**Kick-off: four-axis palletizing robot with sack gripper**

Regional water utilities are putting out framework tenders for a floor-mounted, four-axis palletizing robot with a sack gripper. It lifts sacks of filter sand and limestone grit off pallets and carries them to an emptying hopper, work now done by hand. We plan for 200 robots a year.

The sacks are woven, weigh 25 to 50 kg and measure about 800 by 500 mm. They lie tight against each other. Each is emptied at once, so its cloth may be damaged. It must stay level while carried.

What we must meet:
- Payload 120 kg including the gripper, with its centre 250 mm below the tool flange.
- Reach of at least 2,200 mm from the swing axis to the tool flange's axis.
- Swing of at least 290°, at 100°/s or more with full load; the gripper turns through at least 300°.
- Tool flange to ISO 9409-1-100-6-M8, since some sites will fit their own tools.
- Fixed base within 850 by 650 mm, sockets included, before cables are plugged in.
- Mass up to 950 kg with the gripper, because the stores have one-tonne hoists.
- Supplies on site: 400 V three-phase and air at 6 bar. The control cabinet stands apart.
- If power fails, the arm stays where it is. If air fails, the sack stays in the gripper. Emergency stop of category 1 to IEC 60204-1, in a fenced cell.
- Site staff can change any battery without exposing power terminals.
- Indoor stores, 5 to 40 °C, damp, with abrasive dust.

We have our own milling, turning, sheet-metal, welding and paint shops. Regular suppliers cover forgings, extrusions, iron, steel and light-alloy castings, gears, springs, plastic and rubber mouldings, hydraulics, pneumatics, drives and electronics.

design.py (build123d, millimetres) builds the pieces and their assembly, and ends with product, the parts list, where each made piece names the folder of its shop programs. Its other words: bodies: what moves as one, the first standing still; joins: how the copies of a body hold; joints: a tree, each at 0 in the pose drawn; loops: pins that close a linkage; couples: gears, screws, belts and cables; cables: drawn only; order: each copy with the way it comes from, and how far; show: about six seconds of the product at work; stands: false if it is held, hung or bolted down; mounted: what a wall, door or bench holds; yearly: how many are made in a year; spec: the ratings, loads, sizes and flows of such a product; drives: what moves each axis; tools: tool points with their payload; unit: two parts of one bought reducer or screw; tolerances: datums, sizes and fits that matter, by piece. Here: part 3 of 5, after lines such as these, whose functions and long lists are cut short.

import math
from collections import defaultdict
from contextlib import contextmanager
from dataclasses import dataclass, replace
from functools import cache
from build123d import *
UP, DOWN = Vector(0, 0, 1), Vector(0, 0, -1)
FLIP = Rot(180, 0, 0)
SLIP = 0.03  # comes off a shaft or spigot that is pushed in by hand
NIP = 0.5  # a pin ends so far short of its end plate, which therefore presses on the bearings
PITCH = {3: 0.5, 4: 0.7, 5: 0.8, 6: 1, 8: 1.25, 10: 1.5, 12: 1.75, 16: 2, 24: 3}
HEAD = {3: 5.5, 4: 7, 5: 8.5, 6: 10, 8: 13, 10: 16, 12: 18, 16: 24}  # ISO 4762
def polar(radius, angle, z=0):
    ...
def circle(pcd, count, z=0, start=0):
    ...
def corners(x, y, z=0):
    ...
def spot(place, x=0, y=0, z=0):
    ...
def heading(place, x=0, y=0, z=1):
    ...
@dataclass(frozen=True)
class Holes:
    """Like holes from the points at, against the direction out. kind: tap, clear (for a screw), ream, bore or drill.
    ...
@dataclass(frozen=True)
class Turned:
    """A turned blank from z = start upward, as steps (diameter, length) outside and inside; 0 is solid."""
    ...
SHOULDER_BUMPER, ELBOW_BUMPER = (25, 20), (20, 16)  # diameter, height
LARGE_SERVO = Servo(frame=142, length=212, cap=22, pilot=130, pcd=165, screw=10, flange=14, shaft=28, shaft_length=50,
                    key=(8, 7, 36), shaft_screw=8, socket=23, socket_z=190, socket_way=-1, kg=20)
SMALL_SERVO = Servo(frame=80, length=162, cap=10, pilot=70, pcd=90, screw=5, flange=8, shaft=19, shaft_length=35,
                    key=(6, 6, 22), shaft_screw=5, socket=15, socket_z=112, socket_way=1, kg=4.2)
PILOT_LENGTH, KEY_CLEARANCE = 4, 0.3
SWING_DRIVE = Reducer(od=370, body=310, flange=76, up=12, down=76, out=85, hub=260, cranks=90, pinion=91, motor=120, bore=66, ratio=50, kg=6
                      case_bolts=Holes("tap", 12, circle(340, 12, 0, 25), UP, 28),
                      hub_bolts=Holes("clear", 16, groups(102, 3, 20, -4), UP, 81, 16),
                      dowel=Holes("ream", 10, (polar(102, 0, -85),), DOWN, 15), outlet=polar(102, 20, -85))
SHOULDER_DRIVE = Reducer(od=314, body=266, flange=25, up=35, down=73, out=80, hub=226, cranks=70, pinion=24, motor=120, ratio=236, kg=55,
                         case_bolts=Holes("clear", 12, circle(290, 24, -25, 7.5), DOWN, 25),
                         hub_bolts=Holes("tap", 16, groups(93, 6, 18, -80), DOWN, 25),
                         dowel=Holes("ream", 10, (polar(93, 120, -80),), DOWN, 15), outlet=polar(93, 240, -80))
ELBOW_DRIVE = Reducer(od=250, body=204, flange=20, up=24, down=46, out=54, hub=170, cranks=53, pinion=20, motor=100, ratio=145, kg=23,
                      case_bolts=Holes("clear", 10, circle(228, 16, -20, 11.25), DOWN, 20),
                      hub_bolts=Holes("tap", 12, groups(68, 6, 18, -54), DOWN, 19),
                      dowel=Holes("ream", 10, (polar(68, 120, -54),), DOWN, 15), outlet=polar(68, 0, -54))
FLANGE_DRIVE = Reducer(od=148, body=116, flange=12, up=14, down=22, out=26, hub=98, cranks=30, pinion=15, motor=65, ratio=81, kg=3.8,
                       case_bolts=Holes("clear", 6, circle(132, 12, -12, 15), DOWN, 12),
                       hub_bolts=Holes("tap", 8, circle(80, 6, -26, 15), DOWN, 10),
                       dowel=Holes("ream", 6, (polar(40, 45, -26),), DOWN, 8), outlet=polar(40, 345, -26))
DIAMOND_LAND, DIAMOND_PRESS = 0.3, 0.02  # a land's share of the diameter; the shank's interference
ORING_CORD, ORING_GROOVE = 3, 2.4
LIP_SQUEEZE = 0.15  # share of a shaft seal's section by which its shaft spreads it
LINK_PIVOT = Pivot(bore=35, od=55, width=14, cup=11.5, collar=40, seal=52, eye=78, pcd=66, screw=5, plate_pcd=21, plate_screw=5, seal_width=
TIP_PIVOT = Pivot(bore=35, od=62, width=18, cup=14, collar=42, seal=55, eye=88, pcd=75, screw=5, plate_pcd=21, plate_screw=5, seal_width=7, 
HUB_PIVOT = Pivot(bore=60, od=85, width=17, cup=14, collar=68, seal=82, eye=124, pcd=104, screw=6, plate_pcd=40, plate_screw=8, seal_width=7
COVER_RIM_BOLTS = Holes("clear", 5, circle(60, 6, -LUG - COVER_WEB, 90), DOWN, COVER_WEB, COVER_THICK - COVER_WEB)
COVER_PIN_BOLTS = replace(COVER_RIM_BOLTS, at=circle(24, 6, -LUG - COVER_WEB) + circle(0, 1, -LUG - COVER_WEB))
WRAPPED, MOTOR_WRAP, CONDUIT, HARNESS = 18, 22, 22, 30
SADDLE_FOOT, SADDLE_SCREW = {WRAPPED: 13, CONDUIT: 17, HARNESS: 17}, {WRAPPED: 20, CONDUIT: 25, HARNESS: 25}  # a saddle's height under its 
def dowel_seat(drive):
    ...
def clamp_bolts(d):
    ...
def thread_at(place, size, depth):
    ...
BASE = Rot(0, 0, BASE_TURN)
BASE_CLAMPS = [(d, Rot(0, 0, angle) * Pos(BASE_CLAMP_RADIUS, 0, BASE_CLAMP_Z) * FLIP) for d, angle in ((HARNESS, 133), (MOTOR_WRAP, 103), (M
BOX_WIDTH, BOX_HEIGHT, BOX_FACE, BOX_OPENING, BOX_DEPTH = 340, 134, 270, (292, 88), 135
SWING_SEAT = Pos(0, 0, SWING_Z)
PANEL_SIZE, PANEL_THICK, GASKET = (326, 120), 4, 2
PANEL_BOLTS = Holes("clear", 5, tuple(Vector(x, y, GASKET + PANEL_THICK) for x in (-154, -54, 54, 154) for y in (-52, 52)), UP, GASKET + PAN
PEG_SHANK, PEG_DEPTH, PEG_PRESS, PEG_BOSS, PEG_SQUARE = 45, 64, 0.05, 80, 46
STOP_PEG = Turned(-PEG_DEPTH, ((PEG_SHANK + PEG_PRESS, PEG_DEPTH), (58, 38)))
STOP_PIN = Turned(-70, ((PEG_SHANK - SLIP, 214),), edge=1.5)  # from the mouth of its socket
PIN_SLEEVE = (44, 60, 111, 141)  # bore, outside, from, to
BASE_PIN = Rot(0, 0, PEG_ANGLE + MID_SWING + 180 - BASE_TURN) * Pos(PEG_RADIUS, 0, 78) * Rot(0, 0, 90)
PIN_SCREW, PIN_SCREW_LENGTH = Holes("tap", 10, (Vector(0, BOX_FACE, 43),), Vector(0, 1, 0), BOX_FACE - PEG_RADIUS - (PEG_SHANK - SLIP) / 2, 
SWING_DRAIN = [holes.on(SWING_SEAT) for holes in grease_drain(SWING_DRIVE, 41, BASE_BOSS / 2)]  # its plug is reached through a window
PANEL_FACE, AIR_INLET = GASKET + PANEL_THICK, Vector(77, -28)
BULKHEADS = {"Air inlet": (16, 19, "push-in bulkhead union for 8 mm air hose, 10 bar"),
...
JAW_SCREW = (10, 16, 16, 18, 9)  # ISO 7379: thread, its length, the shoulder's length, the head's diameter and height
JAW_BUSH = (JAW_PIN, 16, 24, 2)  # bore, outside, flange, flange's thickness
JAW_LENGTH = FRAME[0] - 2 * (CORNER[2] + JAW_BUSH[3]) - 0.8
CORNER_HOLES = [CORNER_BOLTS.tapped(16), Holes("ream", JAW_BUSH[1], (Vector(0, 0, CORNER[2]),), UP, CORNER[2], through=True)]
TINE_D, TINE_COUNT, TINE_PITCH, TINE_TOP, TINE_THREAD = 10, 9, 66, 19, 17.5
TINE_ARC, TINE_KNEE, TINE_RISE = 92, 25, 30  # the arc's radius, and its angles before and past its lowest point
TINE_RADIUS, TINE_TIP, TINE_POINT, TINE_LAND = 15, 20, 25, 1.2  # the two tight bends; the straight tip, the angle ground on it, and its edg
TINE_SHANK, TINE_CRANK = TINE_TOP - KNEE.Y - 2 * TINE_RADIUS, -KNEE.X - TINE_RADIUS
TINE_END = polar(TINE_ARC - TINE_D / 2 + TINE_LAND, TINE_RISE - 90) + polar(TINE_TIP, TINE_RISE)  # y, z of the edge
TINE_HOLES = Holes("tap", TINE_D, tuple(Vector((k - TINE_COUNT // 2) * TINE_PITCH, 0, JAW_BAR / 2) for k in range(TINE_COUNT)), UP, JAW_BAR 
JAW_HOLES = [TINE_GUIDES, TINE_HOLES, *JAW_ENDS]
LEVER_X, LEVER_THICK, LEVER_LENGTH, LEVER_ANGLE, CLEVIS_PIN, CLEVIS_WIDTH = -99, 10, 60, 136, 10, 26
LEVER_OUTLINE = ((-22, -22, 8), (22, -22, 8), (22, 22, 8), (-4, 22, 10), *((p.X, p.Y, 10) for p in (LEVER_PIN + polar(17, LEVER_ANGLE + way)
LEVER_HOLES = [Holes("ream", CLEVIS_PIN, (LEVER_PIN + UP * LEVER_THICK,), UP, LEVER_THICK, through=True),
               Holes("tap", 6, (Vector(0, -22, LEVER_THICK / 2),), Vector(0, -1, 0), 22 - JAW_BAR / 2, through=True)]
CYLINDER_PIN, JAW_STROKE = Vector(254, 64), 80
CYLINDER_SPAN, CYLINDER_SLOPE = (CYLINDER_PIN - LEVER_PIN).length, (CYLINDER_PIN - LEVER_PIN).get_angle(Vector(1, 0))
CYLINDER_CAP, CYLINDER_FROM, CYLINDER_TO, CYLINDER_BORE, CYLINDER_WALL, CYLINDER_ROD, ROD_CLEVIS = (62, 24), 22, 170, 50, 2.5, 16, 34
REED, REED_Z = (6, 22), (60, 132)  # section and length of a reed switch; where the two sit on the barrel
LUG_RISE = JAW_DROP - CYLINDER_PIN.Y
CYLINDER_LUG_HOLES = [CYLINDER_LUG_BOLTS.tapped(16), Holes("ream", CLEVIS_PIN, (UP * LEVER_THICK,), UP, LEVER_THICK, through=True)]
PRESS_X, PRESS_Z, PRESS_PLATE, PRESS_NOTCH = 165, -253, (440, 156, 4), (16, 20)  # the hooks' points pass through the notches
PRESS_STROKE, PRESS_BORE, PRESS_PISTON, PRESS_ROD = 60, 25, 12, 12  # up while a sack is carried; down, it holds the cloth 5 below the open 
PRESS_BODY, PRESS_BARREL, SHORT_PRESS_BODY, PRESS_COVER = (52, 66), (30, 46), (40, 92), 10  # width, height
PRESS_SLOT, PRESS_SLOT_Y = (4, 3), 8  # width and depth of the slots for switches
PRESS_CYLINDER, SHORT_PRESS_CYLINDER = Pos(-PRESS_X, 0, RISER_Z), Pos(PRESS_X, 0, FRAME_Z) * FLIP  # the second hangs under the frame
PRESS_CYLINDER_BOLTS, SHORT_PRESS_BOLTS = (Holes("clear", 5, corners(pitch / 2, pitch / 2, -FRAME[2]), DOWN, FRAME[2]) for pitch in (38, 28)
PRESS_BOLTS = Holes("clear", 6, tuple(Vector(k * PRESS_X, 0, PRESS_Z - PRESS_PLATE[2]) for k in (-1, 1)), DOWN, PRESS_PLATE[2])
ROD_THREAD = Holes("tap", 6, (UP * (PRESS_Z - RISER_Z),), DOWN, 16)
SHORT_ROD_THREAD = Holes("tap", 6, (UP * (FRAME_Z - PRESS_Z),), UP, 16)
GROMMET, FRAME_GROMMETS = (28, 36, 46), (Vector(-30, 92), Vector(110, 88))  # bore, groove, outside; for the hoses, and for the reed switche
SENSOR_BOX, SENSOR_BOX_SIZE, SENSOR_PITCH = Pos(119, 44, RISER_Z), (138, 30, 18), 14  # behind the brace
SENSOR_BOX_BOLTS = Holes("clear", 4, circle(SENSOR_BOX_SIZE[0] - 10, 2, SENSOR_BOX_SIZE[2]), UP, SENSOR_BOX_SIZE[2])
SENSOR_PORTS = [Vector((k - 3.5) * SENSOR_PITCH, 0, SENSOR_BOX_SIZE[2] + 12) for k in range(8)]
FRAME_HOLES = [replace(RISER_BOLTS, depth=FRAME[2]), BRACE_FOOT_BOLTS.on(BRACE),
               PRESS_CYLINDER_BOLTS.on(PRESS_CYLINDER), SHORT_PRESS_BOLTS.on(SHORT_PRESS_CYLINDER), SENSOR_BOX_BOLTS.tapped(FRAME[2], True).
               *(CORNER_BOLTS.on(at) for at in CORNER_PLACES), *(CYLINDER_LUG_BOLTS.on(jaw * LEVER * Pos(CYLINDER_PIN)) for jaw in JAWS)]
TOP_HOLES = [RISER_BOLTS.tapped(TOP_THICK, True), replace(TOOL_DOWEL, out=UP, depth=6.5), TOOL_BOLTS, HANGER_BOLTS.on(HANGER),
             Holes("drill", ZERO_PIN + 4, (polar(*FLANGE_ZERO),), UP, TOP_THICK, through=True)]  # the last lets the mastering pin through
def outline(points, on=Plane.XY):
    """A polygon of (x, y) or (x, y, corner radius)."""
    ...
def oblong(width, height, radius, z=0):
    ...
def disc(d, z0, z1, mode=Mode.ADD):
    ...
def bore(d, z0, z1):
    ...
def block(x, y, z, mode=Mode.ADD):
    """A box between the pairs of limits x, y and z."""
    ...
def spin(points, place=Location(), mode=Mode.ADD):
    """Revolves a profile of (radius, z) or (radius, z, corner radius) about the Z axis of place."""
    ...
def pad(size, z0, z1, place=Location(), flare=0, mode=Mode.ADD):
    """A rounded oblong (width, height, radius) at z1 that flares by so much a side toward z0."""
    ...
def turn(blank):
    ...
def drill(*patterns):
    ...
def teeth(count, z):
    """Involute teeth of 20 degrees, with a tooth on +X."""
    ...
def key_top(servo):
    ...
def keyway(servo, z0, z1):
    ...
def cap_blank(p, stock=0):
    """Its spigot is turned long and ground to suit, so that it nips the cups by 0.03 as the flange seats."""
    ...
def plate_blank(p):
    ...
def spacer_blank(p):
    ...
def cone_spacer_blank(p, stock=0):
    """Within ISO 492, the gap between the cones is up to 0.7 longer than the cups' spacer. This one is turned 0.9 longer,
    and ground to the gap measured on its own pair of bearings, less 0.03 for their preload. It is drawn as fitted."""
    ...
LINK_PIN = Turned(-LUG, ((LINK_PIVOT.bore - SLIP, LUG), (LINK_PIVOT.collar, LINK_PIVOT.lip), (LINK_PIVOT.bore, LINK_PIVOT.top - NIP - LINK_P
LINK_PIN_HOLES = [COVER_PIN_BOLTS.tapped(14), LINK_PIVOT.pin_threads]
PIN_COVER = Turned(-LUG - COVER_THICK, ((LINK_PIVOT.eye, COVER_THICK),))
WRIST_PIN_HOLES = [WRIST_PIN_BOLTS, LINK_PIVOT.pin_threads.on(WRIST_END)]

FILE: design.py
CRANK_STUB = Turned(-STUB_FLANGE, ((STUB_D - STUB_PLAY, STUB_FLANGE), (HUB_PIVOT.collar, HUB_PIVOT.lip), (HUB_PIVOT.bore, HUB_PIVOT.top - NIP - HUB_PIVOT.lip)),
                    ((STUB_BORE, STUB_FLANGE + HUB_PIVOT.top - NIP),))
CRANK_STUB_HOLES = [STUB_BOLTS, HUB_PIVOT.pin_threads]


def turned(blank, *holes):
    with BuildPart() as piece:
        turn(blank)
        drill(*holes)
    return piece.part


def make_link_pin():
    return turned(LINK_PIN, *LINK_PIN_HOLES)


def make_pin_cover():
    return turned(PIN_COVER, COVER_RIM_BOLTS, COVER_PIN_BOLTS)


def make_end_plate():
    return turned(plate_blank(LINK_PIVOT), LINK_PIVOT.plate_bolts)


def make_bearing_cap():
    return turned(cap_blank(LINK_PIVOT), LINK_PIVOT.cap_bolts)


def make_bearing_spacer():
    return turned(spacer_blank(LINK_PIVOT))


def make_cone_spacer():
    return turned(cone_spacer_blank(LINK_PIVOT))


def make_wrist_cap():
    return turned(cap_blank(TIP_PIVOT), TIP_PIVOT.cap_bolts)


def make_wrist_spacer():
    return turned(spacer_blank(TIP_PIVOT))


def make_wrist_cone_spacer():
    return turned(cone_spacer_blank(TIP_PIVOT))


def make_wrist_pin():
    return turned(WRIST_PIN, *WRIST_PIN_HOLES)


def make_wrist_sleeve():
    return turned(WRIST_SLEEVE)


def make_crank_stub():
    return turned(CRANK_STUB, *CRANK_STUB_HOLES)


def make_hub_plate():
    return turned(plate_blank(HUB_PIVOT), HUB_PIVOT.plate_bolts)


def make_hub_cap():
    return turned(cap_blank(HUB_PIVOT), HUB_PIVOT.cap_bolts)


def make_hub_spacer():
    return turned(spacer_blank(HUB_PIVOT))


def make_hub_cone_spacer():
    return turned(cone_spacer_blank(HUB_PIVOT))


def make_cable_tube():
    d, start, width = TUBE_GROOVE
    with BuildPart() as tube:
        turn(CABLE_TUBE)
        add(make_ring(d, 2 * d, start, start + width), mode=Mode.SUBTRACT)
        drill(TUBE_BOLTS)
    return tube.part


def make_tool_flange():
    return turned(TOOL_FLANGE, *FLANGE_HOLES, *FLANGE_DRAIN, ZERO_DOWEL)


def make_stop_peg():
    with BuildPart() as peg:
        turn(STOP_PEG)
        Box(PEG_SQUARE, PEG_SQUARE, 3 * PEG_DEPTH, mode=Mode.INTERSECT)
    return peg.part


def make_stop_pin():
    return turned(STOP_PIN)


def make_link_stop():
    return turned(LINK_STOP)


def make_centre_gear():
    with BuildPart() as gear:
        extrude(teeth(WHEEL_TEETH, WHEEL_Z), WHEEL_FACE, dir=UP)
        spin([(0, WHEEL_Z), *CENTRE_GEAR.line(inside=True), (0, CENTRE_GEAR.end)], mode=Mode.SUBTRACT)
        drill(WHEEL_BOLTS)
    return gear.part


def make_swing_pinion():
    start, end = SWING_PINION.start, SWING_PINION.end
    with BuildPart() as pinion:
        extrude(teeth(PINION_TEETH, start), PINION_FACE, dir=UP)
        disc(SWING_PINION.outer[1][0], start, end)
        spin([(0, start), *SWING_PINION.line(inside=True), (0, end)], mode=Mode.SUBTRACT)
        keyway(LARGE_SERVO, start, end)
    return pinion.part


# ================================================================== plate, sheet, bar and board
def make_connector_plate():
    with BuildPart() as plate:
        extrude(oblong(*PANEL_SIZE, 6, GASKET), PANEL_THICK)
        for place, _, cutout in SOCKETS.values():
            extrude(place * oblong(SOCKET_CUTOUT, cutout, 3), -PANEL_THICK, mode=Mode.SUBTRACT)
        with Locations(BATTERY_GROMMET):
            bore(LEAD_GROMMET[1], 0, PANEL_THICK)
        with Locations(AIR_INLET):
            bore(BULKHEADS["Air inlet"][0] + 0.2, 0, 10)
        drill(PANEL_BOLTS, *PANEL_HOLES)
    return plate.part


def make_gasket():
    with BuildPart() as gasket:
        extrude(oblong(*PANEL_SIZE, 6), GASKET)
        extrude(oblong(*BOX_OPENING, 12), GASKET, mode=Mode.SUBTRACT)
        drill(PANEL_BOLTS)
    return gasket.part


def make_battery_board():
    with BuildPart() as board:
        extrude(oblong(*BOARD, 2), BOARD_THICK)
        drill(BOARD_HOLES, CELL_PEGS)
    return board.part


def make_foot_cover():
    with BuildPart() as cover:
        disc(FOOT_COVER_D, 0, COVER_SHEET)
        bore(GLAND + 0.5, 0, COVER_SHEET)
        drill(FOOT_COVER_BOLTS)
    return cover.part


def window_cover(size, bolts):
    with BuildPart() as cover:
        extrude(oblong(size[0] - 2, size[1] - 2, size[2] - 1), COVER_SHEET)
        drill(bolts)
    return cover.part


def make_arm_window():
    return window_cover(ARM_WINDOW_SIZE, ARM_WINDOW_BOLTS)


def make_port_cover():
    return window_cover(PORT_COVER_SIZE, PORT_COVER_BOLTS)


def make_forearm_window():
    return window_cover(FORE_WINDOW_SIZE, FORE_WINDOW_BOLTS)


def make_wrist_bracket():
    t, r, (left, right) = BRACKET_THICK, BRACKET_RADIUS, BRACKET_X
    with BuildPart() as bracket:
        section = [(-BRACKET_DROP, 0), (0, 0, r + t), (0, BRACKET_SHELF), (-t, BRACKET_SHELF), (-t, t, r), (-BRACKET_DROP, t)]
        extrude(outline(section, Plane.YZ.offset(left)), right - left)
        extrude(outline(WING_OUTLINE), t)
        drill(BRACKET_BOLTS, BRACKET_THREADS)
        for name, x in BULKHEAD_X.items():
            drill(Holes("drill", BULKHEADS[name][0] + 0.2, (Vector(x, 0, BULKHEAD_Z),), Vector(0, 1, 0), t, through=True))
    return bracket.part


def make_top_plate():
    with BuildPart() as plate:
        extrude(outline(TOP_OUTLINE), -TOP_THICK)
        drill(*TOP_HOLES, TOP_SEATS)
    return plate.part


def make_frame_plate():
    with BuildPart() as plate:
        extrude(oblong(FRAME[0], FRAME[1], 2, FRAME_Z), FRAME[2])
        drill(STAY_FOOT, *FRAME_HOLES, FRAME_SEATS)
        with Locations(PRESS_CYLINDER):
            bore(PRESS_ROD + 4, -FRAME[2], 0)
        with Locations(*FRAME_GROMMETS):
            bore(GROMMET[1], FRAME_Z, RISER_Z)
    return plate.part


def make_corner_plate():
    width, height, thick = CORNER
    with BuildPart() as plate:
        extrude(outline([(-width / 2, JAW_DROP - height, 5), (width / 2, JAW_DROP - height, 5), (width / 2, JAW_DROP), (-width / 2, JAW_DROP)]), thick)
        with Locations((0, JAW_DROP - CORNER_HOLE_DROP)):
            bore(CORNER_HOLE, 0, thick)
        drill(*CORNER_HOLES)
    return plate.part


def make_brace():
    with BuildPart() as brace:
        extrude(outline(BRACE_OUTLINE), BRACE_THICK)
        drill(*BRACE_HOLES)
    return brace.part


HANGER_HOLES = [HANGER_BOLTS.tapped(12), Holes("tap", 8, (UP * HANGER_THICK,), UP, HANGER_THICK, through=True)]
RISER_HOLES = [Holes("clear", 8, corners(RISER_BOLTS.at[0].X, RISER_BOLTS.at[0].Y, RISER_Z), DOWN, RISER[2] + PILLAR_LENGTH), BRACE_BOLTS.tapped(14).on(BRACE)]
STAY_HOLES = [STAY_PIN, STAY_FOOT.tapped(18)]


def make_hanger():
    rise = -STAY_PIN_Z - TOP_THICK
    with BuildPart() as hanger:
        extrude(outline([(-18, -24, 10), (18, -24, 10), (18, rise), (-18, rise)]), HANGER_THICK)
        drill(*HANGER_HOLES)
    return hanger.part


def make_jaw_lever():
    with BuildPart() as lever:
        extrude(outline(LEVER_OUTLINE), LEVER_THICK)
        extrude(oblong(JAW_BAR + 0.4, JAW_BAR + 0.4, 1), LEVER_THICK, mode=Mode.SUBTRACT)
        drill(*LEVER_HOLES)
    return lever.part


def make_cylinder_lug():
    with BuildPart() as lug:
        extrude(outline([(-12, -13, 9), (12, -13, 9), (20, LUG_RISE), (-20, LUG_RISE)]), LEVER_THICK)
        drill(*CYLINDER_LUG_HOLES)
    return lug.part


def make_press_plate():
    (length, width, thick), (notch, depth) = PRESS_PLATE, PRESS_NOTCH
    with BuildPart() as plate:
        extrude(oblong(length, width, 10, PRESS_Z), -thick)
        with BuildSketch(Plane.XY.offset(PRESS_Z)):
            with GridLocations(TINE_PITCH, width, TINE_COUNT - 2, 2):
                RectangleRounded(notch, 2 * depth, 5)
        extrude(amount=-thick, mode=Mode.SUBTRACT)
        drill(PRESS_BOLTS)
    return plate.part


def pillars_plan():
    """Four round pillars about the screws, with a flute between each two."""
    centre, r = Vector(RISER_BOLTS.at[0].X, RISER_BOLTS.at[0].Y), PILLAR_D / 2
    flute = Vector(centre.X + math.sqrt((r + FLUTE_RADIUS) ** 2 - centre.Y ** 2), 0)
    meet = centre + (flute - centre).normalized() * r
    quarter = [Edge.make_three_point_arc((meet.X, -meet.Y), (flute.X - FLUTE_RADIUS, 0), meet), Edge.make_three_point_arc(meet, centre + polar(r, 45), (meet.Y, meet.X))]
    return Face(Wire([edge.rotate(Axis.Z, 90 * k) for k in range(4) for edge in quarter]))


def make_riser():
    with BuildPart() as riser:
        extrude(oblong(RISER[0], RISER[1], 2, RISER_Z), RISER[2])
        extrude(Pos(0, 0, -TOP_THICK) * pillars_plan(), PILLAR_LENGTH, dir=DOWN)
        drill(*RISER_SEATS, *RISER_HOLES)
    return riser.part


def make_stay():
    with BuildPart() as stay:
        extrude(Pos(STAY_X, STAY_Y) * oblong(STAY, STAY, 1, RISER_Z), STAY_LENGTH)
        drill(*STAY_HOLES)
    return stay.part


def make_jaw_shaft():
    with BuildPart() as shaft:
        extrude(Plane.YZ * oblong(JAW_BAR, JAW_BAR, 1), JAW_LENGTH / 2, both=True)
        drill(*JAW_HOLES)
    return shaft.part


def make_tine():
    with BuildPart() as tine:
        with BuildLine(Plane.YZ) as path:
            Line((0, TINE_TOP), (0, TINE_TOP - TINE_SHANK))
            bend = JernArc((0, TINE_TOP - TINE_SHANK), (0, -1), TINE_RADIUS, -90)
            crank = PolarLine(bend @ 1, TINE_CRANK, 180)
            knee = JernArc(crank @ 1, crank % 1, TINE_RADIUS, 180 - TINE_KNEE)
            hook = JernArc(knee @ 1, knee % 1, TINE_ARC, TINE_KNEE + TINE_RISE)
            PolarLine(hook @ 1, TINE_TIP, TINE_RISE)
        with BuildSketch(Plane.XY.offset(TINE_TOP)):
            Circle(TINE_D / 2)
        sweep(path=path.wire())
        chamfer(tine.faces().filter_by(GeomType.PLANE).edges(), 1)
        split(bisect_by=Plane((0, TINE_END.X, TINE_END.Y), z_dir=(0, *tuple(polar(1, 90 + TINE_RISE + TINE_POINT))[:2])))
    return tine.part


# ================================================================== bought units
def servo_room(s):
    """Heights inside a servo: the stator's two ends, the rear bearing, the brake's two ends."""
    return [round(s.length * k) for k in (0.14, 0.7, 0.73, 0.8, 0.94)]


def make_servo_housing(s):
    half, cut = s.frame / 2, round(0.24 * s.frame)
    front, _, rear, brake, _ = servo_room(s)
    octagon = lambda a: [(i * x, j * y, 2) for i, j, way in ((1, 1, 1), (-1, 1, -1), (-1, -1, 1), (1, -1, -1)) for x, y in ((a, a - cut), (a - cut, a))[::way]]
    with BuildPart() as housing:
        extrude(oblong(s.frame, s.frame, s.flange - 2), s.flange)
        disc(s.pilot - SLIP, -PILOT_LENGTH, 0)
        extrude(outline(octagon(half - 1), Plane.XY.offset(s.flange)), s.length - 2 * s.flange)
        extrude(outline(octagon(half), Plane.XY.offset(s.length - s.flange)), s.flange)
        # grooves along each side, and the end cover's rim
        with PolarLocations(half, 4), GridLocations(0, 0.36 * s.frame, 1, 2):
            block((-1 - s.frame / 70, 1), (-s.frame / 50, s.frame / 50), (s.flange, s.length - s.flange), Mode.SUBTRACT)
        extrude(outline(octagon(half - s.frame / 20), Plane.XY.offset(s.length)), -2, mode=Mode.SUBTRACT)
        spin([(0, s.length - 2), (0.33 * s.frame, s.length - 2), (0.29 * s.frame, s.length + s.cap, s.cap / 3), (0, s.length + s.cap)])
        with Locations(*circle(s.frame, 4, 0, 28), *circle(s.frame, 4, 0, -28)):
            disc(s.frame / 16, s.length - 2, s.length + 3)
        with Locations(*s.bolts.places()):
            bore(2.2 * s.screw, 0, s.length)
        for place in s.sockets:
            with Locations(place):
                block((-0.8 * s.socket - 1, 0.55 * s.socket), (-0.55 * s.socket, 0.55 * s.socket), (-1.3 * s.socket, 0))
                disc(s.socket, 0, s.socket / 2)
        drill(s.bolts)
        bore(s.shaft + 8, -PILOT_LENGTH, s.length)
        bore(2.4 * s.shaft, front / 4, front * 3 / 4)
        bore(0.86 * s.frame, front * 3 / 4, rear)
        bore(2.4 * s.shaft, rear, brake)
        bore(0.7 * s.frame, brake, s.length - 5)
        bore(0.45 * s.frame, s.length - 5, s.length + s.cap - 3)
    return housing.part


def make_ring(d, od, z0, z1):
    with BuildPart() as ring:
        disc(od, z0, z1)
        bore(d, z0, z1)
    return ring.part


def make_servo_stator(s):
    return make_ring(0.52 * s.frame + 1, 0.86 * s.frame, *servo_room(s)[:2])


def make_servo_bearing(s):
    return make_ring(s.shaft + 7.05, 2.4 * s.shaft, 0, servo_room(s)[0] / 2)


def make_servo_brake(s):
    return make_ring(s.shaft + 8, 0.7 * s.frame, *servo_room(s)[3:])


def make_servo_encoder(s):
    return make_ring(10.1, 0.45 * s.frame, s.length - 2, s.length + s.cap - 4)


def make_key(s):
    width, height, length = s.key
    with BuildPart() as key:
        with BuildSketch(Plane.YZ.offset(key_top(s) - height)):
            with Locations((0, -(s.shaft_length + SHAFT_COLLAR) / 2)):
                SlotOverall(length, width, rotation=90)
        extrude(amount=height)
    return key.part


def make_servo_rotor(s):
    front, back, _, _, brake_end = servo_room(s)
    key = make_key(s)
    with BuildPart() as rotor:
        disc(s.shaft - 0.01, -s.shaft_length, 0)
        disc(s.shaft + 7, -SHAFT_COLLAR, brake_end)
        disc(0.52 * s.frame, front, back)
        disc(10, brake_end, s.length + s.cap - 5)
        add(key, mode=Mode.SUBTRACT)
        drill(s.shaft_thread)
    return rotor.part


def make_plug(s):
    with BuildPart() as plug:
        spin([(0, s.socket / 2), (s.socket / 2, s.socket / 2), (s.socket / 2, 0), (0.6 * s.socket, 0), (0.6 * s.socket, 0.8 * s.socket), (0.5 * s.socket, 0.9 * s.socket),
              (0.5 * s.socket, 1.7 * s.socket), (0.35 * s.socket, 2 * s.socket), (0, 2 * s.socket)])
    return plug.part


def race(r):
    """Width of a main bearing."""
    return min(r.section, (r.lower + r.out) // 2)


def oring_z(r):
    return r.up / 2


def make_reducer_case(r):
    with BuildPart() as case:
        disc(r.body - SLIP, -r.down, r.up)
        disc(r.od, -r.flange, 0)
        spin([(r.body / 2 - ORING_GROOVE, oring_z(r) - 2), (r.body, oring_z(r) - 2), (r.body, oring_z(r) + 2), (r.body / 2 - ORING_GROOVE, oring_z(r) + 2)], mode=Mode.SUBTRACT)
        bore(r.inside - r.section, -r.down, r.up)
        bore(r.inside, -r.down, r.lower)
        bore(r.inside, r.upper, r.up)
        drill(r.case_bolts)
        if r.bore:
            with PolarLocations(r.od / 2, len(r.case_bolts.at), 10):
                block((-22, 5), (-21, 21), (-46, 0), Mode.SUBTRACT)
    return case.part


def pillars(r):
    """Where the carrier's pillars stand between the crankshafts, and their diameter."""
    return ([Vector(p.X, p.Y) for p in r.hub_bolts.at], 28) if r.bore else (circle(2.1 * r.cranks, 3, 0, 60), round(r.body / 7))


def make_reducer_carrier(r):
    at, d = pillars(r)
    with BuildPart() as carrier:
        turn(Turned(-r.out, ((r.hub - SLIP, r.lower - race(r) + r.out), (r.plates, race(r))), ((r.bore, r.lower + r.out),)))
        with Locations(*at):
            disc(d, r.lower, r.upper)
        disc(r.plates, r.upper, r.up)
        with PolarLocations(r.cranks, 3):
            bore(r.journal, r.lower - r.gear / 2, r.up)
        drill(r.hub_bolts, r.dowel, r.outlet_hole)
        if r.bore:
            bore(r.bore, -r.out, r.up)
            bore(SLEEVE_BEARING[1] - 6, SLEEVE_BEARING_Z[0] - 2, r.up)
            bore(SLEEVE_BEARING[1], SLEEVE_BEARING_Z[0], r.up)
            drill(TUBE_BOLTS.tapped(12))
        else:
            bore(r.pinion + 4, r.upper, r.up)
    return carrier.part


def make_cycloid_disc(r):
    at, d = pillars(r)
    with BuildPart() as cycloid:
        disc(r.inside - r.section - 2 * r.throw - 0.4, 0, r.disc)
        bore(r.bore + 8 if r.bore else r.pinion, 0, r.disc)
        with Locations(*at):
            bore(d + 2 * r.throw + 1, 0, r.disc)
        with PolarLocations(r.cranks, 3):
            bore(r.journal + 4 * r.throw, 0, r.disc)
    return cycloid.part


def disc_places(r):
    return [Pos(r.throw, 0, r.lower + 0.5), Pos(-r.throw, 0, r.upper - 0.5 - r.disc)]


def make_crankshaft(r):
    with BuildPart() as crank:
        disc(r.journal, r.lower - r.gear / 2, r.up + 2)
        with Locations(*disc_places(r)):
            disc(r.journal + 4 * r.throw, 0, r.disc)
        disc(2 * r.cranks - r.pinion - 0.4, r.up + 2, r.up + 2 + r.gear)
    return crank.part


def make_main_bearing(r):
    return make_ring(r.plates + 0.1, r.inside, 0, race(r))


def make_output_seal(r):
    return make_ring(r.hub - LIP_SQUEEZE * (r.inside - r.hub), r.inside, -r.down, r.lower - race(r) - 0.5)


def gear_bolt(r, s):
    return Holes("clear", s.shaft_screw, (Vector(0, 0, r.up + 2),), DOWN, r.motor - s.shaft_length - r.up - 2)

def make_input_gear(r, s):
    floor = r.motor - s.shaft_length
    with BuildPart() as gear:
        disc(r.pinion, r.up + 2, floor)
        disc(s.shaft + 14, floor - s.shaft // 4, r.motor - SHAFT_COLLAR)
        bore(s.shaft, floor, r.motor)
        keyway(s, floor, r.motor)
        drill(gear_bolt(r, s))
    return gear.part


def make_input_sleeve():
    r, (low, high) = SWING_DRIVE, SLEEVE_BEARING_Z
    with BuildPart() as sleeve:
        disc(SLEEVE_BEARING[0] + 0.03, low, high + SLEEVE_BEARING[2])
        disc(WHEEL_BORE - SLIP, low + SLEEVE_BEARING[2], high)
        disc(r.pinion, r.up + 2, r.up + 2 + r.gear)
        disc(122, WHEEL_Z - 14, WHEEL_Z)
        bore(TUBE_OD + 6, 0, r.motor)
        drill(WHEEL_BOLTS.tapped(14, True))
    return sleeve.part


def make_sleeve_bearing(inner):
    """The inner ring with its balls as a ridge, or the outer with its raceway."""
    d, od, width = SLEEVE_BEARING
    back, track = d / 2 if inner else od / 2, (d + od) / 4 + 0.05 * (not inner)
    with BuildPart() as ring:
        spin([(back, 0), (track, 0), (track, 3), (track + 2, width / 2), (track, width - 3), (track, width), (back, width)])
    return ring.part


def make_taper_bearing(p, inner):
    """The cone with its rollers, or the cup; the cone's large end lies on z = 0."""
    large, small = (p.cage or p.seal) / 2 - 0.5, p.seal / 2 - 2.5
    cone = [(p.bore / 2, 0.6), (p.bore / 2 + 0.6, 0), (large, 0), (large, p.inset), (small, p.width), (p.bore / 2, p.width)]
    cup = [(large + 0.05, p.inset), (p.od / 2, p.inset), (p.od / 2, p.width), (small + 0.05, p.width)]
    with BuildPart() as ring:
        spin(cone if inner else cup)
    return ring.part


def make_lip_seal(d, od, width):
    lip, rim = (d - LIP_SQUEEZE * (od - d)) / 2, od / 2 + 0.1
    with BuildPart() as seal:
        spin([(d / 2 + 1, 0), (rim, 0), (rim, width), (d / 2 + 1, width), (lip, width - 2), (lip, 2)])
    return seal.part


def make_oring(d, cord=ORING_CORD):
    with BuildPart() as ring:
        Torus((d + cord) / 2, cord / 2)
    return ring.part


@cache
def make_screw(d, length):
    with BuildPart() as screw:
        spin([(0, -length), (d / 2 - 0.5, -length), (d / 2, 0.5 - length), (d / 2, 0), (HEAD[d] / 2, 0), (HEAD[d] / 2, 0.9 * d), (HEAD[d] / 2 - 0.1 * d, d), (0, d)])
        with BuildSketch(Plane.XY.offset(d)):
            RegularPolygon({3: 2.5, 4: 3, 5: 4, 6: 5, 8: 6, 10: 8, 12: 10, 16: 14}[d] / 2, 6, major_radius=False)
        extrude(amount=-0.55 * d, mode=Mode.SUBTRACT)
    return screw.part


def make_pin(d, length):
    return turned(Turned(0, ((d, length),)))


def make_diamond_pin(r):
    """Its round shank lies below z = 0, and its lands on the Y axis."""
    d, shank = r.dowel.size, dowel_seat(r).depth
    head, land = 2 * r.dowel.depth - shank, polar(d / 2, math.degrees(math.acos(DIAMOND_LAND)))
    flats = [land + polar(d, angle) for angle in (120, -60)]
    with BuildPart() as pin:
        turn(Turned(-shank, ((d + DIAMOND_PRESS, shank), (d - SLIP, head))))
        for i, j, _ in corners(1, 1):
            extrude(outline([(i * p.X, j * p.Y) for p in (*flats, Vector(d, d))]), head, dir=UP, mode=Mode.SUBTRACT)
    return pin.part


def make_shoulder_screw():
    size, length, shoulder, head, height = JAW_SCREW
    with BuildPart() as screw:
        turn(Turned(-length, ((size, length), (JAW_PIN, shoulder), (head, height))))
        with BuildSketch(Plane.XY.offset(shoulder + height)):
            RegularPolygon(3, 6, major_radius=False)
        extrude(amount=-5, mode=Mode.SUBTRACT)
    return screw.part


def make_set_screw(d, length):
    return turned(Turned(-length, ((d, length),)))


def make_nut(d, across, height, dome=False):
    with BuildPart() as nut:
        with BuildSketch():
            RegularPolygon(across / 2, 6, major_radius=False)
        extrude(amount=height)
        if dome:
            spin([(0, height), (across / 2 - 0.5, height), (across / 2 - 0.5, 2 * d, 0.7 * d), (0, 2 * d)])
        bore(d, 0, 1.2 * d if dome else height)
    return nut.part


def make_stud_fitting(*steps):
    """A bumper, nipple or plug: steps (diameter, height) above an M8 stud."""
    return turned(Turned(-8, ((8, 8), *steps)))


def make_riser_sleeve():
    d, od, length = RISER_SLEEVE
    return turned(Turned(0, ((od - SLIP, length),), ((d, length),), 0.3))


def make_bush():
    d, od, flange, thick = JAW_BUSH
    return turned(Turned(-thick, ((flange, thick), (od + 0.04, CORNER[2])), ((d + 0.05, thick + CORNER[2]),)))


def make_grommet(size, thick):
    d, groove, od = size
    return turned(Turned(-3, ((groove + (od - groove) / 4, 3), (groove, thick), (od, 3)), ((d, thick + 6),)))


def make_gland():
    """Its shoulder lies on z = 0."""
    return turned(Turned(-14, ((GLAND, 14), (GLAND + 8, 8), (GLAND, 18)), ((HARNESS + 0.2, 40),)))


def make_tube_bush():
    d, od, height, spigot = TUBE_BUSH
    with BuildPart() as bush:
        spin([(d / 2, -spigot), (TUBE_ID / 2 - 0.5, -spigot), (TUBE_ID / 2 + 0.04, 1 - spigot), (TUBE_ID / 2 + 0.04, 0), (od / 2, 0), (od / 2, height), (d / 2, height, height - 1)])
    return bush.part


def make_clamp(d):
    """A saddle that holds a conduit of diameter d, which runs along X."""
    bolts = clamp_bolts(d)
    with BuildPart() as clamp:
        block((-9, 9), (-d / 2 - 12, d / 2 + 12), (0, bolts.depth))
        with Locations(Pos(0, 0, d / 2 + 3) * Rot(0, 90, 0)):
            disc(d + 3, -9, 9)
            bore(d + 0.4, -9, 9)
        drill(bolts)
    return clamp.part


def make_socket(name):
    """A heavy-duty socket in its bulkhead housing, with its locking lever."""
    (_, length, cutout), bolts = SOCKETS[name], SOCKET_BOLTS[name]
    with BuildPart() as socket:
        extrude(oblong(SOCKET_WIDTH, length, 4), bolts.depth)
        pad((SOCKET_CUTOUT - 1, cutout - 1, 3), SOCKET_BACK, 0)
        pad((SOCKET_WIDTH, cutout + 4, 5), 0, 28)
        pad((SOCKET_CUTOUT, cutout - 4, 3), 12, 28, mode=Mode.SUBTRACT)
        with Locations((0, cutout / 2 + 2.5), (0, -cutout / 2 - 2.5)):
            block((-4, SOCKET_WIDTH / 2 + 16), (-1, 1), (14, 22))
        block((SOCKET_WIDTH / 2 + 10, SOCKET_WIDTH / 2 + 16), (-cutout / 2 - 2, cutout / 2 + 2), (14, 22))
        drill(bolts, *[thread_at(SOCKET_EARTH, 4, 8)] * (name == "Socket"))
    return socket.part


def make_battery_cover():
    (length, width, height), wall = BATTERY_BOX, BATTERY_WALL
    with BuildPart() as cover:
        extrude(oblong(length, BATTERY_FLANGE[0], 4), BATTERY_FLANGE[1])
        extrude(oblong(length, width, 4), height)
        extrude(oblong(length - 2 * wall, width - 2 * wall, 4 - wall), height - wall, mode=Mode.SUBTRACT)
        drill(BATTERY_BOLTS)
    return cover.part


def make_earth_lug():
    with BuildPart() as lug:
        disc(9, 0, EARTH_SCREW.depth)
        block((0, 13), (-2.5, 2.5), (0, EARTH_SCREW.depth))
        block((6, 13), (-2.5, 2.5), (0, 5))
        drill(EARTH_SCREW)
    return lug.part


def make_bulkhead(name):
    """A hose union, or a connector with its plug; its shoulder lies on z = 0."""
    d, across, _ = BULKHEADS[name]
    if "connector" in name:
        return turned(Turned(-16, ((d, 16), (across, 4), (d, 3), (d + 3, 12), (d, 14), (10, 5))))
    return turned(Turned(-16, ((d, 16), (across, 5), (d - 2, 9)), ((d - 10, 30),)))


def make_bulkhead_nut(name):
    return make_nut(*BULKHEADS[name][:2], 4)


def make_e_clip():
    with BuildPart() as clip:
        add(make_ring(8, 16, 0, 1))
        block((0, 9), (-3.2, 3.2), (0, 1), Mode.SUBTRACT)
    return clip.part


def make_clevis_pin():
    with BuildPart() as pin:
        disc(CLEVIS_PIN - 0.04, -CLEVIS_WIDTH - 3.5, 0)
        disc(14, 0, 3)
        add(make_ring(8, 12, -CLEVIS_WIDTH - 1.15, -CLEVIS_WIDTH - 0.1), mode=Mode.SUBTRACT)
    return pin.part


def clevis(z, reach):
    """A fork round a pin along X at height z; its back lies reach further on."""
    way = math.copysign(1, reach)
    block((-CLEVIS_WIDTH / 2, CLEVIS_WIDTH / 2), (-10, 10), (z - 11 * way, z + reach))
    block((-LEVER_THICK / 2 - 0.2, LEVER_THICK / 2 + 0.2), (-10, 10), (z - 11 * way, z + reach - 3 * way), Mode.SUBTRACT)
    with Locations(Pos(0, 0, z) * Rot(0, 90, 0)):
        bore(CLEVIS_PIN, -CLEVIS_WIDTH, CLEVIS_WIDTH)


PISTON_END, PISTON, CAP_NECK = CYLINDER_TO - CYLINDER_CAP[1], 20, 6  # the barrel is rolled onto each cap's neck


def make_cylinder_barrel():
    return make_ring(CYLINDER_BORE, CYLINDER_BORE + 2 * CYLINDER_WALL, CYLINDER_FROM + CYLINDER_CAP[1] - CAP_NECK, PISTON_END + CAP_NECK)


def make_cylinder_cap(front):
    width, length = CYLINDER_CAP
    start = PISTON_END if front else CYLINDER_FROM
    with BuildPart() as cap:
        extrude(oblong(width, width, 5, start + CAP_NECK * front), length - CAP_NECK)
        disc(CYLINDER_BORE + 0.04, start, start + length)
        if front:
            bore(CYLINDER_ROD + 0.1, PISTON_END, CYLINDER_TO)
        else:
            clevis(0, CYLINDER_FROM)
    return cap.part


def make_cylinder_rod():
    with BuildPart() as rod:
        disc(CYLINDER_BORE - 0.1, PISTON_END - PISTON, PISTON_END)
        disc(CYLINDER_ROD, PISTON_END, CYLINDER_SPAN - ROD_CLEVIS)
        clevis(CYLINDER_SPAN, -ROD_CLEVIS)
    return rod.part


def make_reed_switch():
    """In a clip that springs over the barrel."""
    (section, length), r = REED, CYLINDER_BORE / 2 + CYLINDER_WALL
    with BuildPart() as switch:
        disc(2 * r + 4, -4, 4)
        block((6, 2 * r), (-2 * r, 2 * r), (-4, 4), Mode.SUBTRACT)
        block((-r - section, 1 - r), (-section / 2, section / 2), (-length / 2, length / 2))
        bore(2 * r, -length, length)
    return switch.part


def press_body(width, height):
    extrude(oblong(width, width, 5), height)
    with PolarLocations(width / 2, 4), Locations((0, -PRESS_SLOT_Y), (0, PRESS_SLOT_Y)):
        block((-PRESS_SLOT[1], 1), (-PRESS_SLOT[0] / 2, PRESS_SLOT[0] / 2), (0, height), Mode.SUBTRACT)


def make_press_switch():
    """It wedges itself in its slot."""
    (width, depth), length = PRESS_SLOT, REED[1]
    with BuildPart() as switch:
        block((-1, depth), (-width / 2, width / 2), (-length / 2, length / 2))
    return switch.part


PRESS_TOP = PRESS_BODY[1] + PRESS_BARREL[1] - PRESS_COVER  # end of the upper cylinder's bore


def make_press_cylinder():
    with BuildPart() as body:
        press_body(*PRESS_BODY)
        bore(PRESS_ROD + 0.1, 0, PRESS_TOP)
        bore(PRESS_BORE, PRESS_TOP - PRESS_PISTON - PRESS_STROKE, PRESS_TOP)
        drill(PRESS_CYLINDER_BOLTS.tapped(14))
    return body.part


def make_press_barrel():
    return turned(Turned(PRESS_BODY[1], (PRESS_BARREL,), ((PRESS_BORE, PRESS_BARREL[1] - PRESS_COVER), (0, PRESS_COVER))))


def make_press_rod():
    with BuildPart() as rod:
        disc(PRESS_ROD, PRESS_Z - RISER_Z, PRESS_TOP)
        disc(PRESS_BORE - 0.1, PRESS_TOP - PRESS_PISTON, PRESS_TOP)
        drill(ROD_THREAD)
    return rod.part


def make_short_press_cylinder():
    with BuildPart() as body:
        press_body(*SHORT_PRESS_BODY)
        bore(PRESS_ROD + 0.1, PRESS_COVER, SHORT_PRESS_BODY[1])
        bore(PRESS_BORE, PRESS_COVER, PRESS_COVER + PRESS_PISTON + PRESS_STROKE)
        drill(SHORT_PRESS_BOLTS.tapped(14))
    return body.part


def make_short_press_rod():
    with BuildPart() as rod:
        disc(PRESS_ROD, PRESS_COVER, FRAME_Z - PRESS_Z)
        disc(PRESS_BORE - 0.1, PRESS_COVER, PRESS_COVER + PRESS_PISTON)
        drill(SHORT_ROD_THREAD)
    return rod.part


def make_sensor_box():
    """With the plugs of its eight leads."""
    length, width, height = SENSOR_BOX_SIZE
    with BuildPart() as box:
        extrude(oblong(length, width, 4), height)
        with Locations(*SENSOR_PORTS):
            disc(9, height - SENSOR_PORTS[0].Z, 0)
        drill(SENSOR_BOX_BOLTS)
    return box.part


def make_valve():
    width, height, depth = VALVE
    with BuildPart() as valve:
        extrude(oblong(width, height, 4), -depth)
        with Locations((0, 0, -depth / 2)):
            block((width / 2 - 24, width / 2 - 2), (-6, height / 2 + 3), (-depth / 2 - 5, 0))
        drill(VALVE_BOLTS.tapped(12))
    return valve.part


def make_regulator():
    with BuildPart() as regulator:
        extrude(oblong(30, 32, 3), -30)
        with Locations(Pos(0, 0, -15) * Rot(-90, 0, 0)):
            disc(26, -40, 44)
        drill(REGULATOR_BOLTS.tapped(12))
    return regulator.part


# ================================================================== what each piece is
IRON, DUCTILE, CAST_ALU, ALU = "cast iron", "ductile iron", "aluminium A356", "aluminium 6061-T6"
C45, ALLOY, GEAR_STEEL, MILD, STAINLESS = "steel C45", "alloy steel 42CrMo4", "case-hardening steel 16MnCr5", "mild steel S235", "stainless steel 304"
BLADE_STEEL, TOUGH = "stainless steel 420", "structural steel S355"
YELLOW, BLACK = "#e3c400 paint", "#26262a paint"
MADE = {
    (IRON, BLACK): ["Base"], (IRON, YELLOW): ["Turret"], (DUCTILE, YELLOW): ["Lower arm", "Bell crank", "Rear link", "Upper link"], (CAST_ALU, YELLOW): ["Forearm", "Wrist"],
    (C45, YELLOW): ["Pin cover", "End plate", "Bearing cap", "Wrist cap", "Hub plate", "Hub cap"], (ALLOY, YELLOW): ["Wrist pin", "Stop peg", "Link stop", "Crank stub"], (TOUGH, YELLOW): ["Stop pin"],
    (ALLOY, "steel"): ["Link pin"], (C45, "steel"): ["Bearing spacer", "Cone spacer", "Hub spacer", "Hub cone spacer", "Wrist spacer", "Wrist cone spacer", "Wrist sleeve"],
    (C45, "blackened steel"): ["Tool flange", "Cable tube"], (GEAR_STEEL, "steel"): ["Centre gear", "Swing pinion"],
    (MILD, BLACK): ["Connector plate", "Arm window", "Port cover", "Forearm window"], (MILD, YELLOW): ["Foot cover", "Wrist bracket"],
    ("rubber NBR", "black rubber"): ["Gasket"], ("FR4", "green"): ["Battery board"], (ALU, "aluminium"): ["Riser", "Stay", "Press plate"],
    (STAINLESS, "stainless steel"): ["Top plate", "Frame plate", "Corner plate", "Brace", "Hanger", "Jaw lever", "Cylinder lug", "Jaw shaft"],
    (BLADE_STEEL, "stainless steel"): ["Tine"]}
pieces = {name: {"folder": name.lower().replace(" ", "_"), "material": material, "finish": finish} for (material, finish), names in MADE.items() for name in names}


def buy(name, sold_as, finish="steel", grams=None, holes=(), threads=(), material=None):
    tapped = [{"male": False, "d": h.size, "pitch": PITCH[h.size], "from": p, "to": p - h.out * h.depth} for h in holes if h.kind == "tap" for p in h.at]
    pieces[name] = {key: value for key, value in {"bought": sold_as, "finish": finish, "material": material, "grams": grams and round(grams), "threads": [*tapped, *threads]}.items() if value}


def thread(male, d, pitch, z0, z1, place=Location()):
    return {"male": male, "d": d, "pitch": pitch, "from": spot(place, z=z0), "to": spot(place, z=z1)}


pieces["Tine"]["threads"] = [thread(True, TINE_D, PITCH[TINE_D], TINE_TOP - TINE_THREAD, TINE_TOP)]
pieces["Jaw shaft"]["threads"] = [thread(False, TINE_D, PITCH[TINE_D], 0, -TINE_HOLES.depth, at) for at in TINE_HOLES.places()]
for size, s, rating in (("Large", LARGE_SERVO, "5.5 kW, 26 N m, 400 V 12 A, 4000 rpm at most, 24 V brake of 35 N m"),
                        ("Small", SMALL_SERVO, "1 kW, 4 N m, 400 V 2.5 A, 4000 rpm at most, 24 V brake of 4.5 N m")):
    sold_as = f"AC servo motor {s.frame} frame, {rating}, with shaft seal, PTC thermal protector and multi-turn absolute encoder"
    buy(f"{size} servo housing", sold_as, BLACK, 200 * s.kg, threads=[thread(True, s.socket, 1, 0, s.socket / 2, at) for at in s.sockets], material=ALU)
    buy(f"{size} servo stator", sold_as, "copper", 400 * s.kg)
    buy(f"{size} servo rotor", sold_as, "steel", 250 * s.kg, [s.shaft_thread])
    buy(f"{size} servo bearing", sold_as, "steel", 15 * s.kg)
    buy(f"{size} servo brake", sold_as, "blackened steel", 110 * s.kg)
    buy(f"{size} servo encoder", sold_as, "green plastic", 10 * s.kg)
    buy(f"{size} O-ring", f"ORING {s.oring}x{ORING_CORD}", "black rubber", material="rubber NBR")
    buy(f"{size} key", "parallel key DIN 6885 A {} x {} x {}".format(*s.key))
    buy(f"{size} plug", f"keyed circular plug M{s.socket}", "dark grey paint" if s is LARGE_SERVO else "nickel", s.socket ** 3 / 150, threads=[thread(False, s.socket, 1, 0, s.socket / 2)])
RATED = {"Swing": 2250, "Shoulder": 4900, "Elbow": 1850, "Flange": 270}  # N m of each reducer at a mean 15 rpm
for (axis, torque), r in zip(RATED.items(), (SWING_DRIVE, SHOULDER_DRIVE, ELBOW_DRIVE, FLANGE_DRIVE)):
    sold_as = f"{'hollow ' * bool(r.bore)}cycloidal reducer {r.od} mm, ratio {r.ratio}, {torque} N m at 15 rpm"
    buy(f"{axis} reducer case", sold_as, "blackened steel" if r.bore else YELLOW, 340 * r.kg, [r.case_bolts], material=ALLOY)
    buy(f"{axis} reducer carrier", sold_as, "steel", 380 * r.kg, [r.hub_bolts, *[TUBE_BOLTS.tapped(12)] * bool(r.bore)])
    buy(f"{axis} cycloid disc", sold_as, "steel", 55 * r.kg)
    buy(f"{axis} crankshaft", sold_as, "steel", 23 * r.kg)
    buy(f"{axis} main bearing", sold_as, "chrome", 30 * r.kg)
    buy(f"{axis} output seal", sold_as, "black rubber", 3 * r.kg, material="rubber NBR")
    buy(f"{axis} input gear", sold_as, "steel", 38 * r.kg if r.bore else None, [WHEEL_BOLTS.tapped(14)] * bool(r.bore))
    buy(f"{axis} O-ring", f"ORING {r.oring:g}x{ORING_CORD}", "black rubber", material="rubber NBR")
for kind, p, number in (("Pivot", LINK_PIVOT, 32907), ("Wrist", TIP_PIVOT, 32007), ("Hub", HUB_PIVOT, 32912)):
    for ring in ("cone", "cup"):
        buy(f"{kind} bearing {ring}", f"tapered roller bearing {number}, {p.bore} x {p.od} x {p.width}")
    buy(f"{kind} seal", f"radial shaft seal {p.collar} x {p.seal} x {p.seal_width}", "black rubber", material="rubber NBR")
for ring in ("inner", "outer"):
    buy(f"Sleeve bearing {ring}", "ball bearing 6816, {} x {} x {}, clearance C3".format(*SLEEVE_BEARING))
buy("Swing input bearing", pieces["Swing reducer case"]["bought"], "chrome", 170)
buy("Tube seal", f"radial shaft seal {TUBE_OD} x {TUBE_SEAL} x {TUBE_SEAL_WIDTH}", "black rubber", material="rubber NBR")
buy("Tube O-ring", "ORING {}x{}".format(*TUBE_ORING), "black rubber", material="rubber NBR")
buy("Tube bush", f"bell-mouthed cable bush {TUBE_BUSH[0]} for a {TUBE_ID} bore", "black plastic", 18, material="PA6")
buy("Shaft washer", "shaft-end washer 9 x 36 x 4")
STUD = [thread(True, 8, PITCH[8], 0, -8)]
for name, (d, od, start, end) in (("Swing bumper", PIN_SLEEVE), ("Link bumper", LINK_SLEEVE)):
    buy(name, f"polyurethane buffer sleeve {d} x {od} x {end - start}", "black rubber", 1.6 * (end - start), material="TPU")
for name, size, grams in (("Shoulder bumper", SHOULDER_BUMPER, 22), ("Elbow bumper", ELBOW_BUMPER, 14)):
    buy(name, "polyurethane bumper {} x {}, 95 Shore A, on an M8 stud".format(*size), "#dcbc1e plastic", grams, threads=STUD)
buy("Grease nipple", "grease nipple DIN 71412 A M8", "zinc steel", threads=STUD)
buy("Drain plug", "screw plug M8, set with thread sealant", YELLOW, threads=STUD)
buy("Socket", "heavy-duty socket, size 10B, with modules for 40 A and 10 A contacts and a PE screw terminal, in a bulkhead housing", "grey paint", 180, [thread_at(SOCKET_EARTH, 4, 8)], material=CAST_ALU)
buy("Signal socket", "heavy-duty socket, size 6B, with modules for 5 A signal contacts and coding pins, in a bulkhead housing", "grey paint", 140, material=CAST_ALU)
buy("Battery cover", "flanged cover {} x {} x {} with a foam seal".format(*BATTERY_BOX), "black plastic", 50, material="ABS V0")
buy("Earth lug", "crimp ring lug M4, 4 mm2, with toothed washer", "zinc steel", 2, material="copper")
for name, (d, across, sold_as) in BULKHEADS.items():
    buy(name, sold_as, "nickel", d * d / 6, threads=[thread(True, d, 1, 0, -16)])
    buy(f"{name} nut", f"panel nut M{d} x 1, {across} across flats", "nickel", threads=[thread(False, d, 1, 0, 4)])
buy("Riser sleeve", "hardened dowel sleeve {} x {} f7 x {}".format(*RISER_SLEEVE))
buy("Riser washer", "large washer ISO 7093, 300 HV, {} x {} x {}".format(*RISER_WASHER), "zinc steel")
buy("Pin set screw", f"ISO4026 M{PIN_SCREW.size}x{PIN_SCREW_LENGTH}")
buy("Standoff", f"STANDOFF M3x{STANDOFF}")
for name, size, thick in (("Grommet", LEAD_GROMMET, PANEL_THICK), ("Frame grommet", GROMMET, FRAME[2])):
    buy(name, f"split rubber grommet {size[0]} x {size[1]} x {thick}", "black rubber", material="rubber EPDM")
buy("Gland", f"split conduit gland M{GLAND} x {GLAND_PITCH} with strain relief, for {HARNESS} conduit", "black plastic", 40, threads=[thread(True, GLAND, GLAND_PITCH, 0, -14)], material="PA6")
buy("Gland nut", f"lock nut M{GLAND} x {GLAND_PITCH}", "black plastic", 8, threads=[thread(False, GLAND, GLAND_PITCH, 0, 7)], material="PA6")
SADDLES = {HARNESS: "Harness clamp", CONDUIT: "Conduit clamp", WRAPPED: "Hose clamp"}  # the motor wraps take the conduit's
for d, name in SADDLES.items():
    buy(name, f"conduit saddle {d} with gripping rib", "black plastic", 0.75 * d, material="PA6")
buy("Bush", "flanged sintered bronze bush 12 x 16 x 14", "bronze", material="sintered bronze")
buy("Clevis pin", "grooved clevis pin 10 x 30", "zinc steel")
buy("E-clip", "DIN6799 8")
buy("Dome nut", f"DIN1587 M{TINE_D}", "stainless steel")
buy("Shoulder screw", "shoulder screw ISO 7379, 12 x 16, M10", "steel", threads=[thread(True, JAW_SCREW[0], PITCH[JAW_SCREW[0]], 0, -JAW_SCREW[1])])
buy("Set screw", "ISO4026 M6x12")
for part, finish, grams in (("barrel", "aluminium", 130), ("rear cap", BLACK, 290), ("front cap", BLACK, 250), ("rod", "chrome", 400)):
    buy(f"Jaw cylinder {part}", f"pneumatic cylinder {CYLINDER_BORE} x {JAW_STROKE}, 6 bar, with magnet piston, clevises and pilot-operated check valves in its ports", finish, grams)
buy("Reed switch", f"cylinder sensor, reed contact 24 V, in a spring clip for a {CYLINDER_BORE} cylinder", "black plastic", 12, material="PA6")
sold_as = f"pneumatic cylinder {PRESS_BORE} x {PRESS_STROKE}, 6 bar, with a guide block"
buy("Press cylinder", sold_as, "aluminium", 380, [PRESS_CYLINDER_BOLTS.tapped(14)])
buy("Press barrel", sold_as, "dark grey paint", 50)
buy("Press rod", sold_as, "chrome", 200, [ROD_THREAD])
buy("Press switch", f"cylinder sensor, reed contact 24 V, with a clamping clip for a {PRESS_SLOT[0]} mm slot", "black plastic", 4, material="PA6")
sold_as = f"compact pneumatic cylinder {PRESS_BORE} x {PRESS_STROKE}, 6 bar, with magnet piston"
buy("Short press cylinder", sold_as, "aluminium", 260, [SHORT_PRESS_BOLTS.tapped(14)])
buy("Short press rod", sold_as, "chrome", 100, [SHORT_ROD_THREAD])
buy("Valve", "twin 5/2 double-solenoid valve with inlet check valve and exhaust throttles, four coils of 24 V 2 W", "black plastic", 260, [VALVE_BOLTS.tapped(12)])
buy("Regulator", "air regulator with return check valve and pressure switch, set to 4.5 bar", "dark grey paint", 180, [REGULATOR_BOLTS.tapped(12)])
buy("Sensor box", "distribution box 24 V with seven M8 sensor sockets and a six-pole valve socket", "black plastic", 110, material="PA6")

# ================================================================== where each copy sits, in the order of assembly
places, bodies, joins, order = defaultdict(list), defaultdict(list), [], [[]]


def fit(name, body, *where):
    """Places copies of a piece on a body, and gives their names."""
    names = [f"{name}-{len(places[name]) + k + 1}" for k in range(len(where))]
    places[name] += where
    bodies[body] += names
    return names


def put(names, way, travel):
    order[-1].append({"put": names, "from": way, "travel": travel})
    return names[0]


def mount(name, body, place, way=UP, travel=150, join=None):
    """One copy, brought in from way, in its own axes."""
    copy = put(fit(name, body, place), heading(place, *way), travel)
    if join:
        joins.append([copy, *join])
    return copy


def fasten(holes, place, body, length, travel=150):
    """Screws of class 12.9; all but the earth screws are set with thread-locking compound."""
    name = f"Screw M{holes.size}x{length}"
    buy(name, f"ISO4762 M{holes.size}x{length}", YELLOW if (holes.size, length) == (5, 16) else "blackened steel")  # the pivots' screws are painted over
    put(fit(name, body, *holes.places(place)), heading(place, *holes.out), travel)


def dowel(holes, place, body, length, held_by):
    name = f"Dowel {holes.size}x{length}"
    buy(name, f"ISO2338 {holes.size}x{length}")
    for at in holes.places(place, -holes.depth):
        mount(name, body, at, join=(held_by, "press"))


@contextmanager
def aside(name, way, travel):
    """What is put inside is built on the bench, and then brought in as one."""
    order.append([])
    yield
    steps = order.pop()
    order[-1].append({"group": name, "steps": steps})
    put([f"@{name}"], way, travel)


def fit_servo(size, s, place, body, rotor_body, turn=0):
    """The servo with its key; gives the rotor's place."""
    front, _, rear, _, _ = servo_room(s)
    rotor = place * Rot(0, 0, turn)
    parts = [copy for part in ("housing", "stator", "brake", "encoder") for copy in fit(f"{size} servo {part}", body, place)]
    put(parts + fit(f"{size} servo bearing", body, place * Pos(0, 0, front / 4), place * Pos(0, 0, rear)) + fit(f"{size} servo rotor", rotor_body, rotor), heading(place), 300)
    mount(f"{size} key", rotor_body, rotor, (1, 0, 0), 60)
    return rotor


def seal_pilot(size, place, body):
    mount(f"{size} O-ring", body, place * Pos(0, 0, -PILOT_LENGTH - ORING_GROOVE / 2))


def bolt_servo(size, s, place, body):
    fasten(s.bolts, place, body, 30 if s is LARGE_SERVO else 20, s.length + 60)
    for socket in s.sockets:
        mount(f"{size} plug", body, place * socket, travel=30)


def fit_reducer(axis, r, case_at, case_body, carrier_at, carrier_body):
    case = fit(f"{axis} reducer case", case_body, case_at) + fit(f"{axis} output seal", case_body, case_at)
    case += fit(f"{axis} main bearing", case_body, case_at * Pos(0, 0, r.lower - race(r)), case_at * Pos(0, 0, r.upper))
    carrier = fit(f"{axis} reducer carrier", carrier_body, carrier_at) + fit(f"{axis} cycloid disc", carrier_body, *(carrier_at * at for at in disc_places(r)))
    if r.bore:
        carrier += fit(f"{axis} input bearing", carrier_body, carrier_at * Pos(0, 0, SLEEVE_BEARING_Z[0]))
    put(case + carrier + fit(f"{axis} crankshaft", carrier_body, *(carrier_at * Pos(p) for p in circle(2 * r.cranks, 3))), heading(case_at), 200)
    mount(f"{axis} O-ring", case_body, case_at * Pos(0, 0, oring_z(r)), travel=60)


def fit_diamond_pin(r, carrier_at, body, held_by):
    """It is pressed to the floor of its hole on the bench, before the reducer's carrier comes onto it."""
    size, (at,) = f"{r.dowel.size}x{2 * r.dowel.depth}", r.dowel.at
    buy(f"Diamond pin {size}", f"hardened diamond locating pin {size}, press-in shank, head f7")
    mount(f"Diamond pin {size}", body, carrier_at * Pos(at) * Rot(0, 0, math.degrees(math.atan2(at.Y, at.X))), travel=40, join=(held_by, "press"))


def fit_input(axis, r, size, s, place, body, length):
    """A servo with the reducer's input gear on its shaft, on the housing whose reducer face is place."""
    motor, rotor = place * Pos(0, 0, r.motor), f"{axis.lower()} rotor"
    seal_pilot(size, motor, body)
    with aside(f"{axis} motor", heading(place), 350):
        fit_servo(size, s, motor, body, rotor)
        mount(f"{axis} input gear", rotor, place, DOWN)
        fasten(gear_bolt(r, s), place, rotor, length)
    bolt_servo(size, s, motor, body)


def fit_port(name, port, place, body):
    mount(name, body, port.places(place)[0], travel=30)


def fit_seal(kind, place, z, body, housing, way=UP):
    mount(f"{kind} seal", body, place * Pos(0, 0, z), way, join=(housing, "press"))


def fit_bearing(inner, outer, place, inner_body, outer_body, way):
    put(fit(inner, inner_body, place) + fit(outer, outer_body, place), way, 200)


def fit_bearings(kind, p, place, pin_body, eye_body, spacers=("Cone spacer", "Bearing spacer")):
    rings = (f"{kind} bearing cone", f"{kind} bearing cup")
    fit_bearing(*rings, place * Pos(0, 0, p.lip), pin_body, eye_body, heading(place))
    for spacer, body in zip(spacers, (pin_body, eye_body)):
        mount(spacer, body, place)
    fit_bearing(*rings, place * Pos(0, 0, p.top) * FLIP, pin_body, eye_body, heading(place))


def fit_cap(kind, p, name, place, body):
    cap = mount(name, body, place)
    fit_seal(kind, place, p.outer - p.seal_width - 1, body, cap)
    fasten(p.cap_bolts, place, body, 16)


def fit_link(name, place, way, length, lugs):
    """A levelling link, with a pin through each eye into the lug (place, body) that stands beside it."""
    body, eyes = name.lower(), [place * at for at in link_eyes(length)]
    with aside(name, heading(place, 0, way, 0), 500):
        link = mount(name, body, place)
        for at in eyes:
            fit_seal("Pivot", at, LINK_PIVOT.gap + 2, body, link, DOWN)
    for at, (lug, carrier) in zip(eyes, lugs):
        mount("Link pin", carrier, lug)
        put(fit("Pin cover", carrier, lug), UP, 120)
        fasten(COVER_RIM_BOLTS, lug, carrier, 16)
        fasten(COVER_PIN_BOLTS, lug, carrier, 16)
        fit_bearings("Pivot", LINK_PIVOT, at, carrier, body)
        mount("End plate", carrier, lug)
        fasten(LINK_PIVOT.plate_bolts, lug, carrier, 16)
        fit_cap("Pivot", LINK_PIVOT, "Bearing cap", at, body)


def fit_bulkhead(name, place, body, thick):
    mount(name, body, place)
    mount(f"{name} nut", body, place * Pos(0, 0, -thick) * FLIP, travel=25)


def fit_earth(place, length):
    """A ring lug on bare metal; its screw goes in dry, on a toothed washer."""
    mount("Earth lug", "base", place, travel=30)
    fasten(EARTH_SCREW, place, "base", length, 30)


def fit_clamp(d, place, body):
    mount(SADDLES[d], body, place)
    fasten(clamp_bolts(d), place, body, SADDLE_SCREW[d])


def fit_sleeves(seats):
    """The riser's sleeves are dropped into those seats that look up."""
    put(fit("Riser sleeve", "flange", *seats.places(GRIP, -seats.depth)), UP, 30)


def fit_clevis_pin(place, body):
    pin = mount("Clevis pin", body, place * Rot(0, -90, 0) * Pos(0, 0, CLEVIS_WIDTH / 2), travel=40)
    mount("E-clip", body, place * Rot(0, -90, 0) * Pos(0, 0, -CLEVIS_WIDTH / 2 - 1.12) * Rot(0, 0, 90), (-1, 0, 0), 20, (pin, "snap"))


# base and connector panel
with aside("Base", UP, 100):
    mount("Base", "base", BASE)
    for d, at in BASE_CLAMPS:
        fit_clamp(d, BASE * at, "base")
    fit_port("Drain plug", SWING_DRAIN[-1], BASE, "base")
fit_diamond_pin(SWING_DRIVE, BASE * SWING_SEAT, "base", "Base-1")
mount("Stop pin", "base", BASE * BASE_PIN)
mount("Pin set screw", "base", PIN_SCREW.places(BASE, PIN_SCREW_LENGTH - PIN_SCREW.depth)[0], travel=40)
mount("Swing bumper", "base", BASE * BASE_PIN, join=("Stop pin-1", "press"))
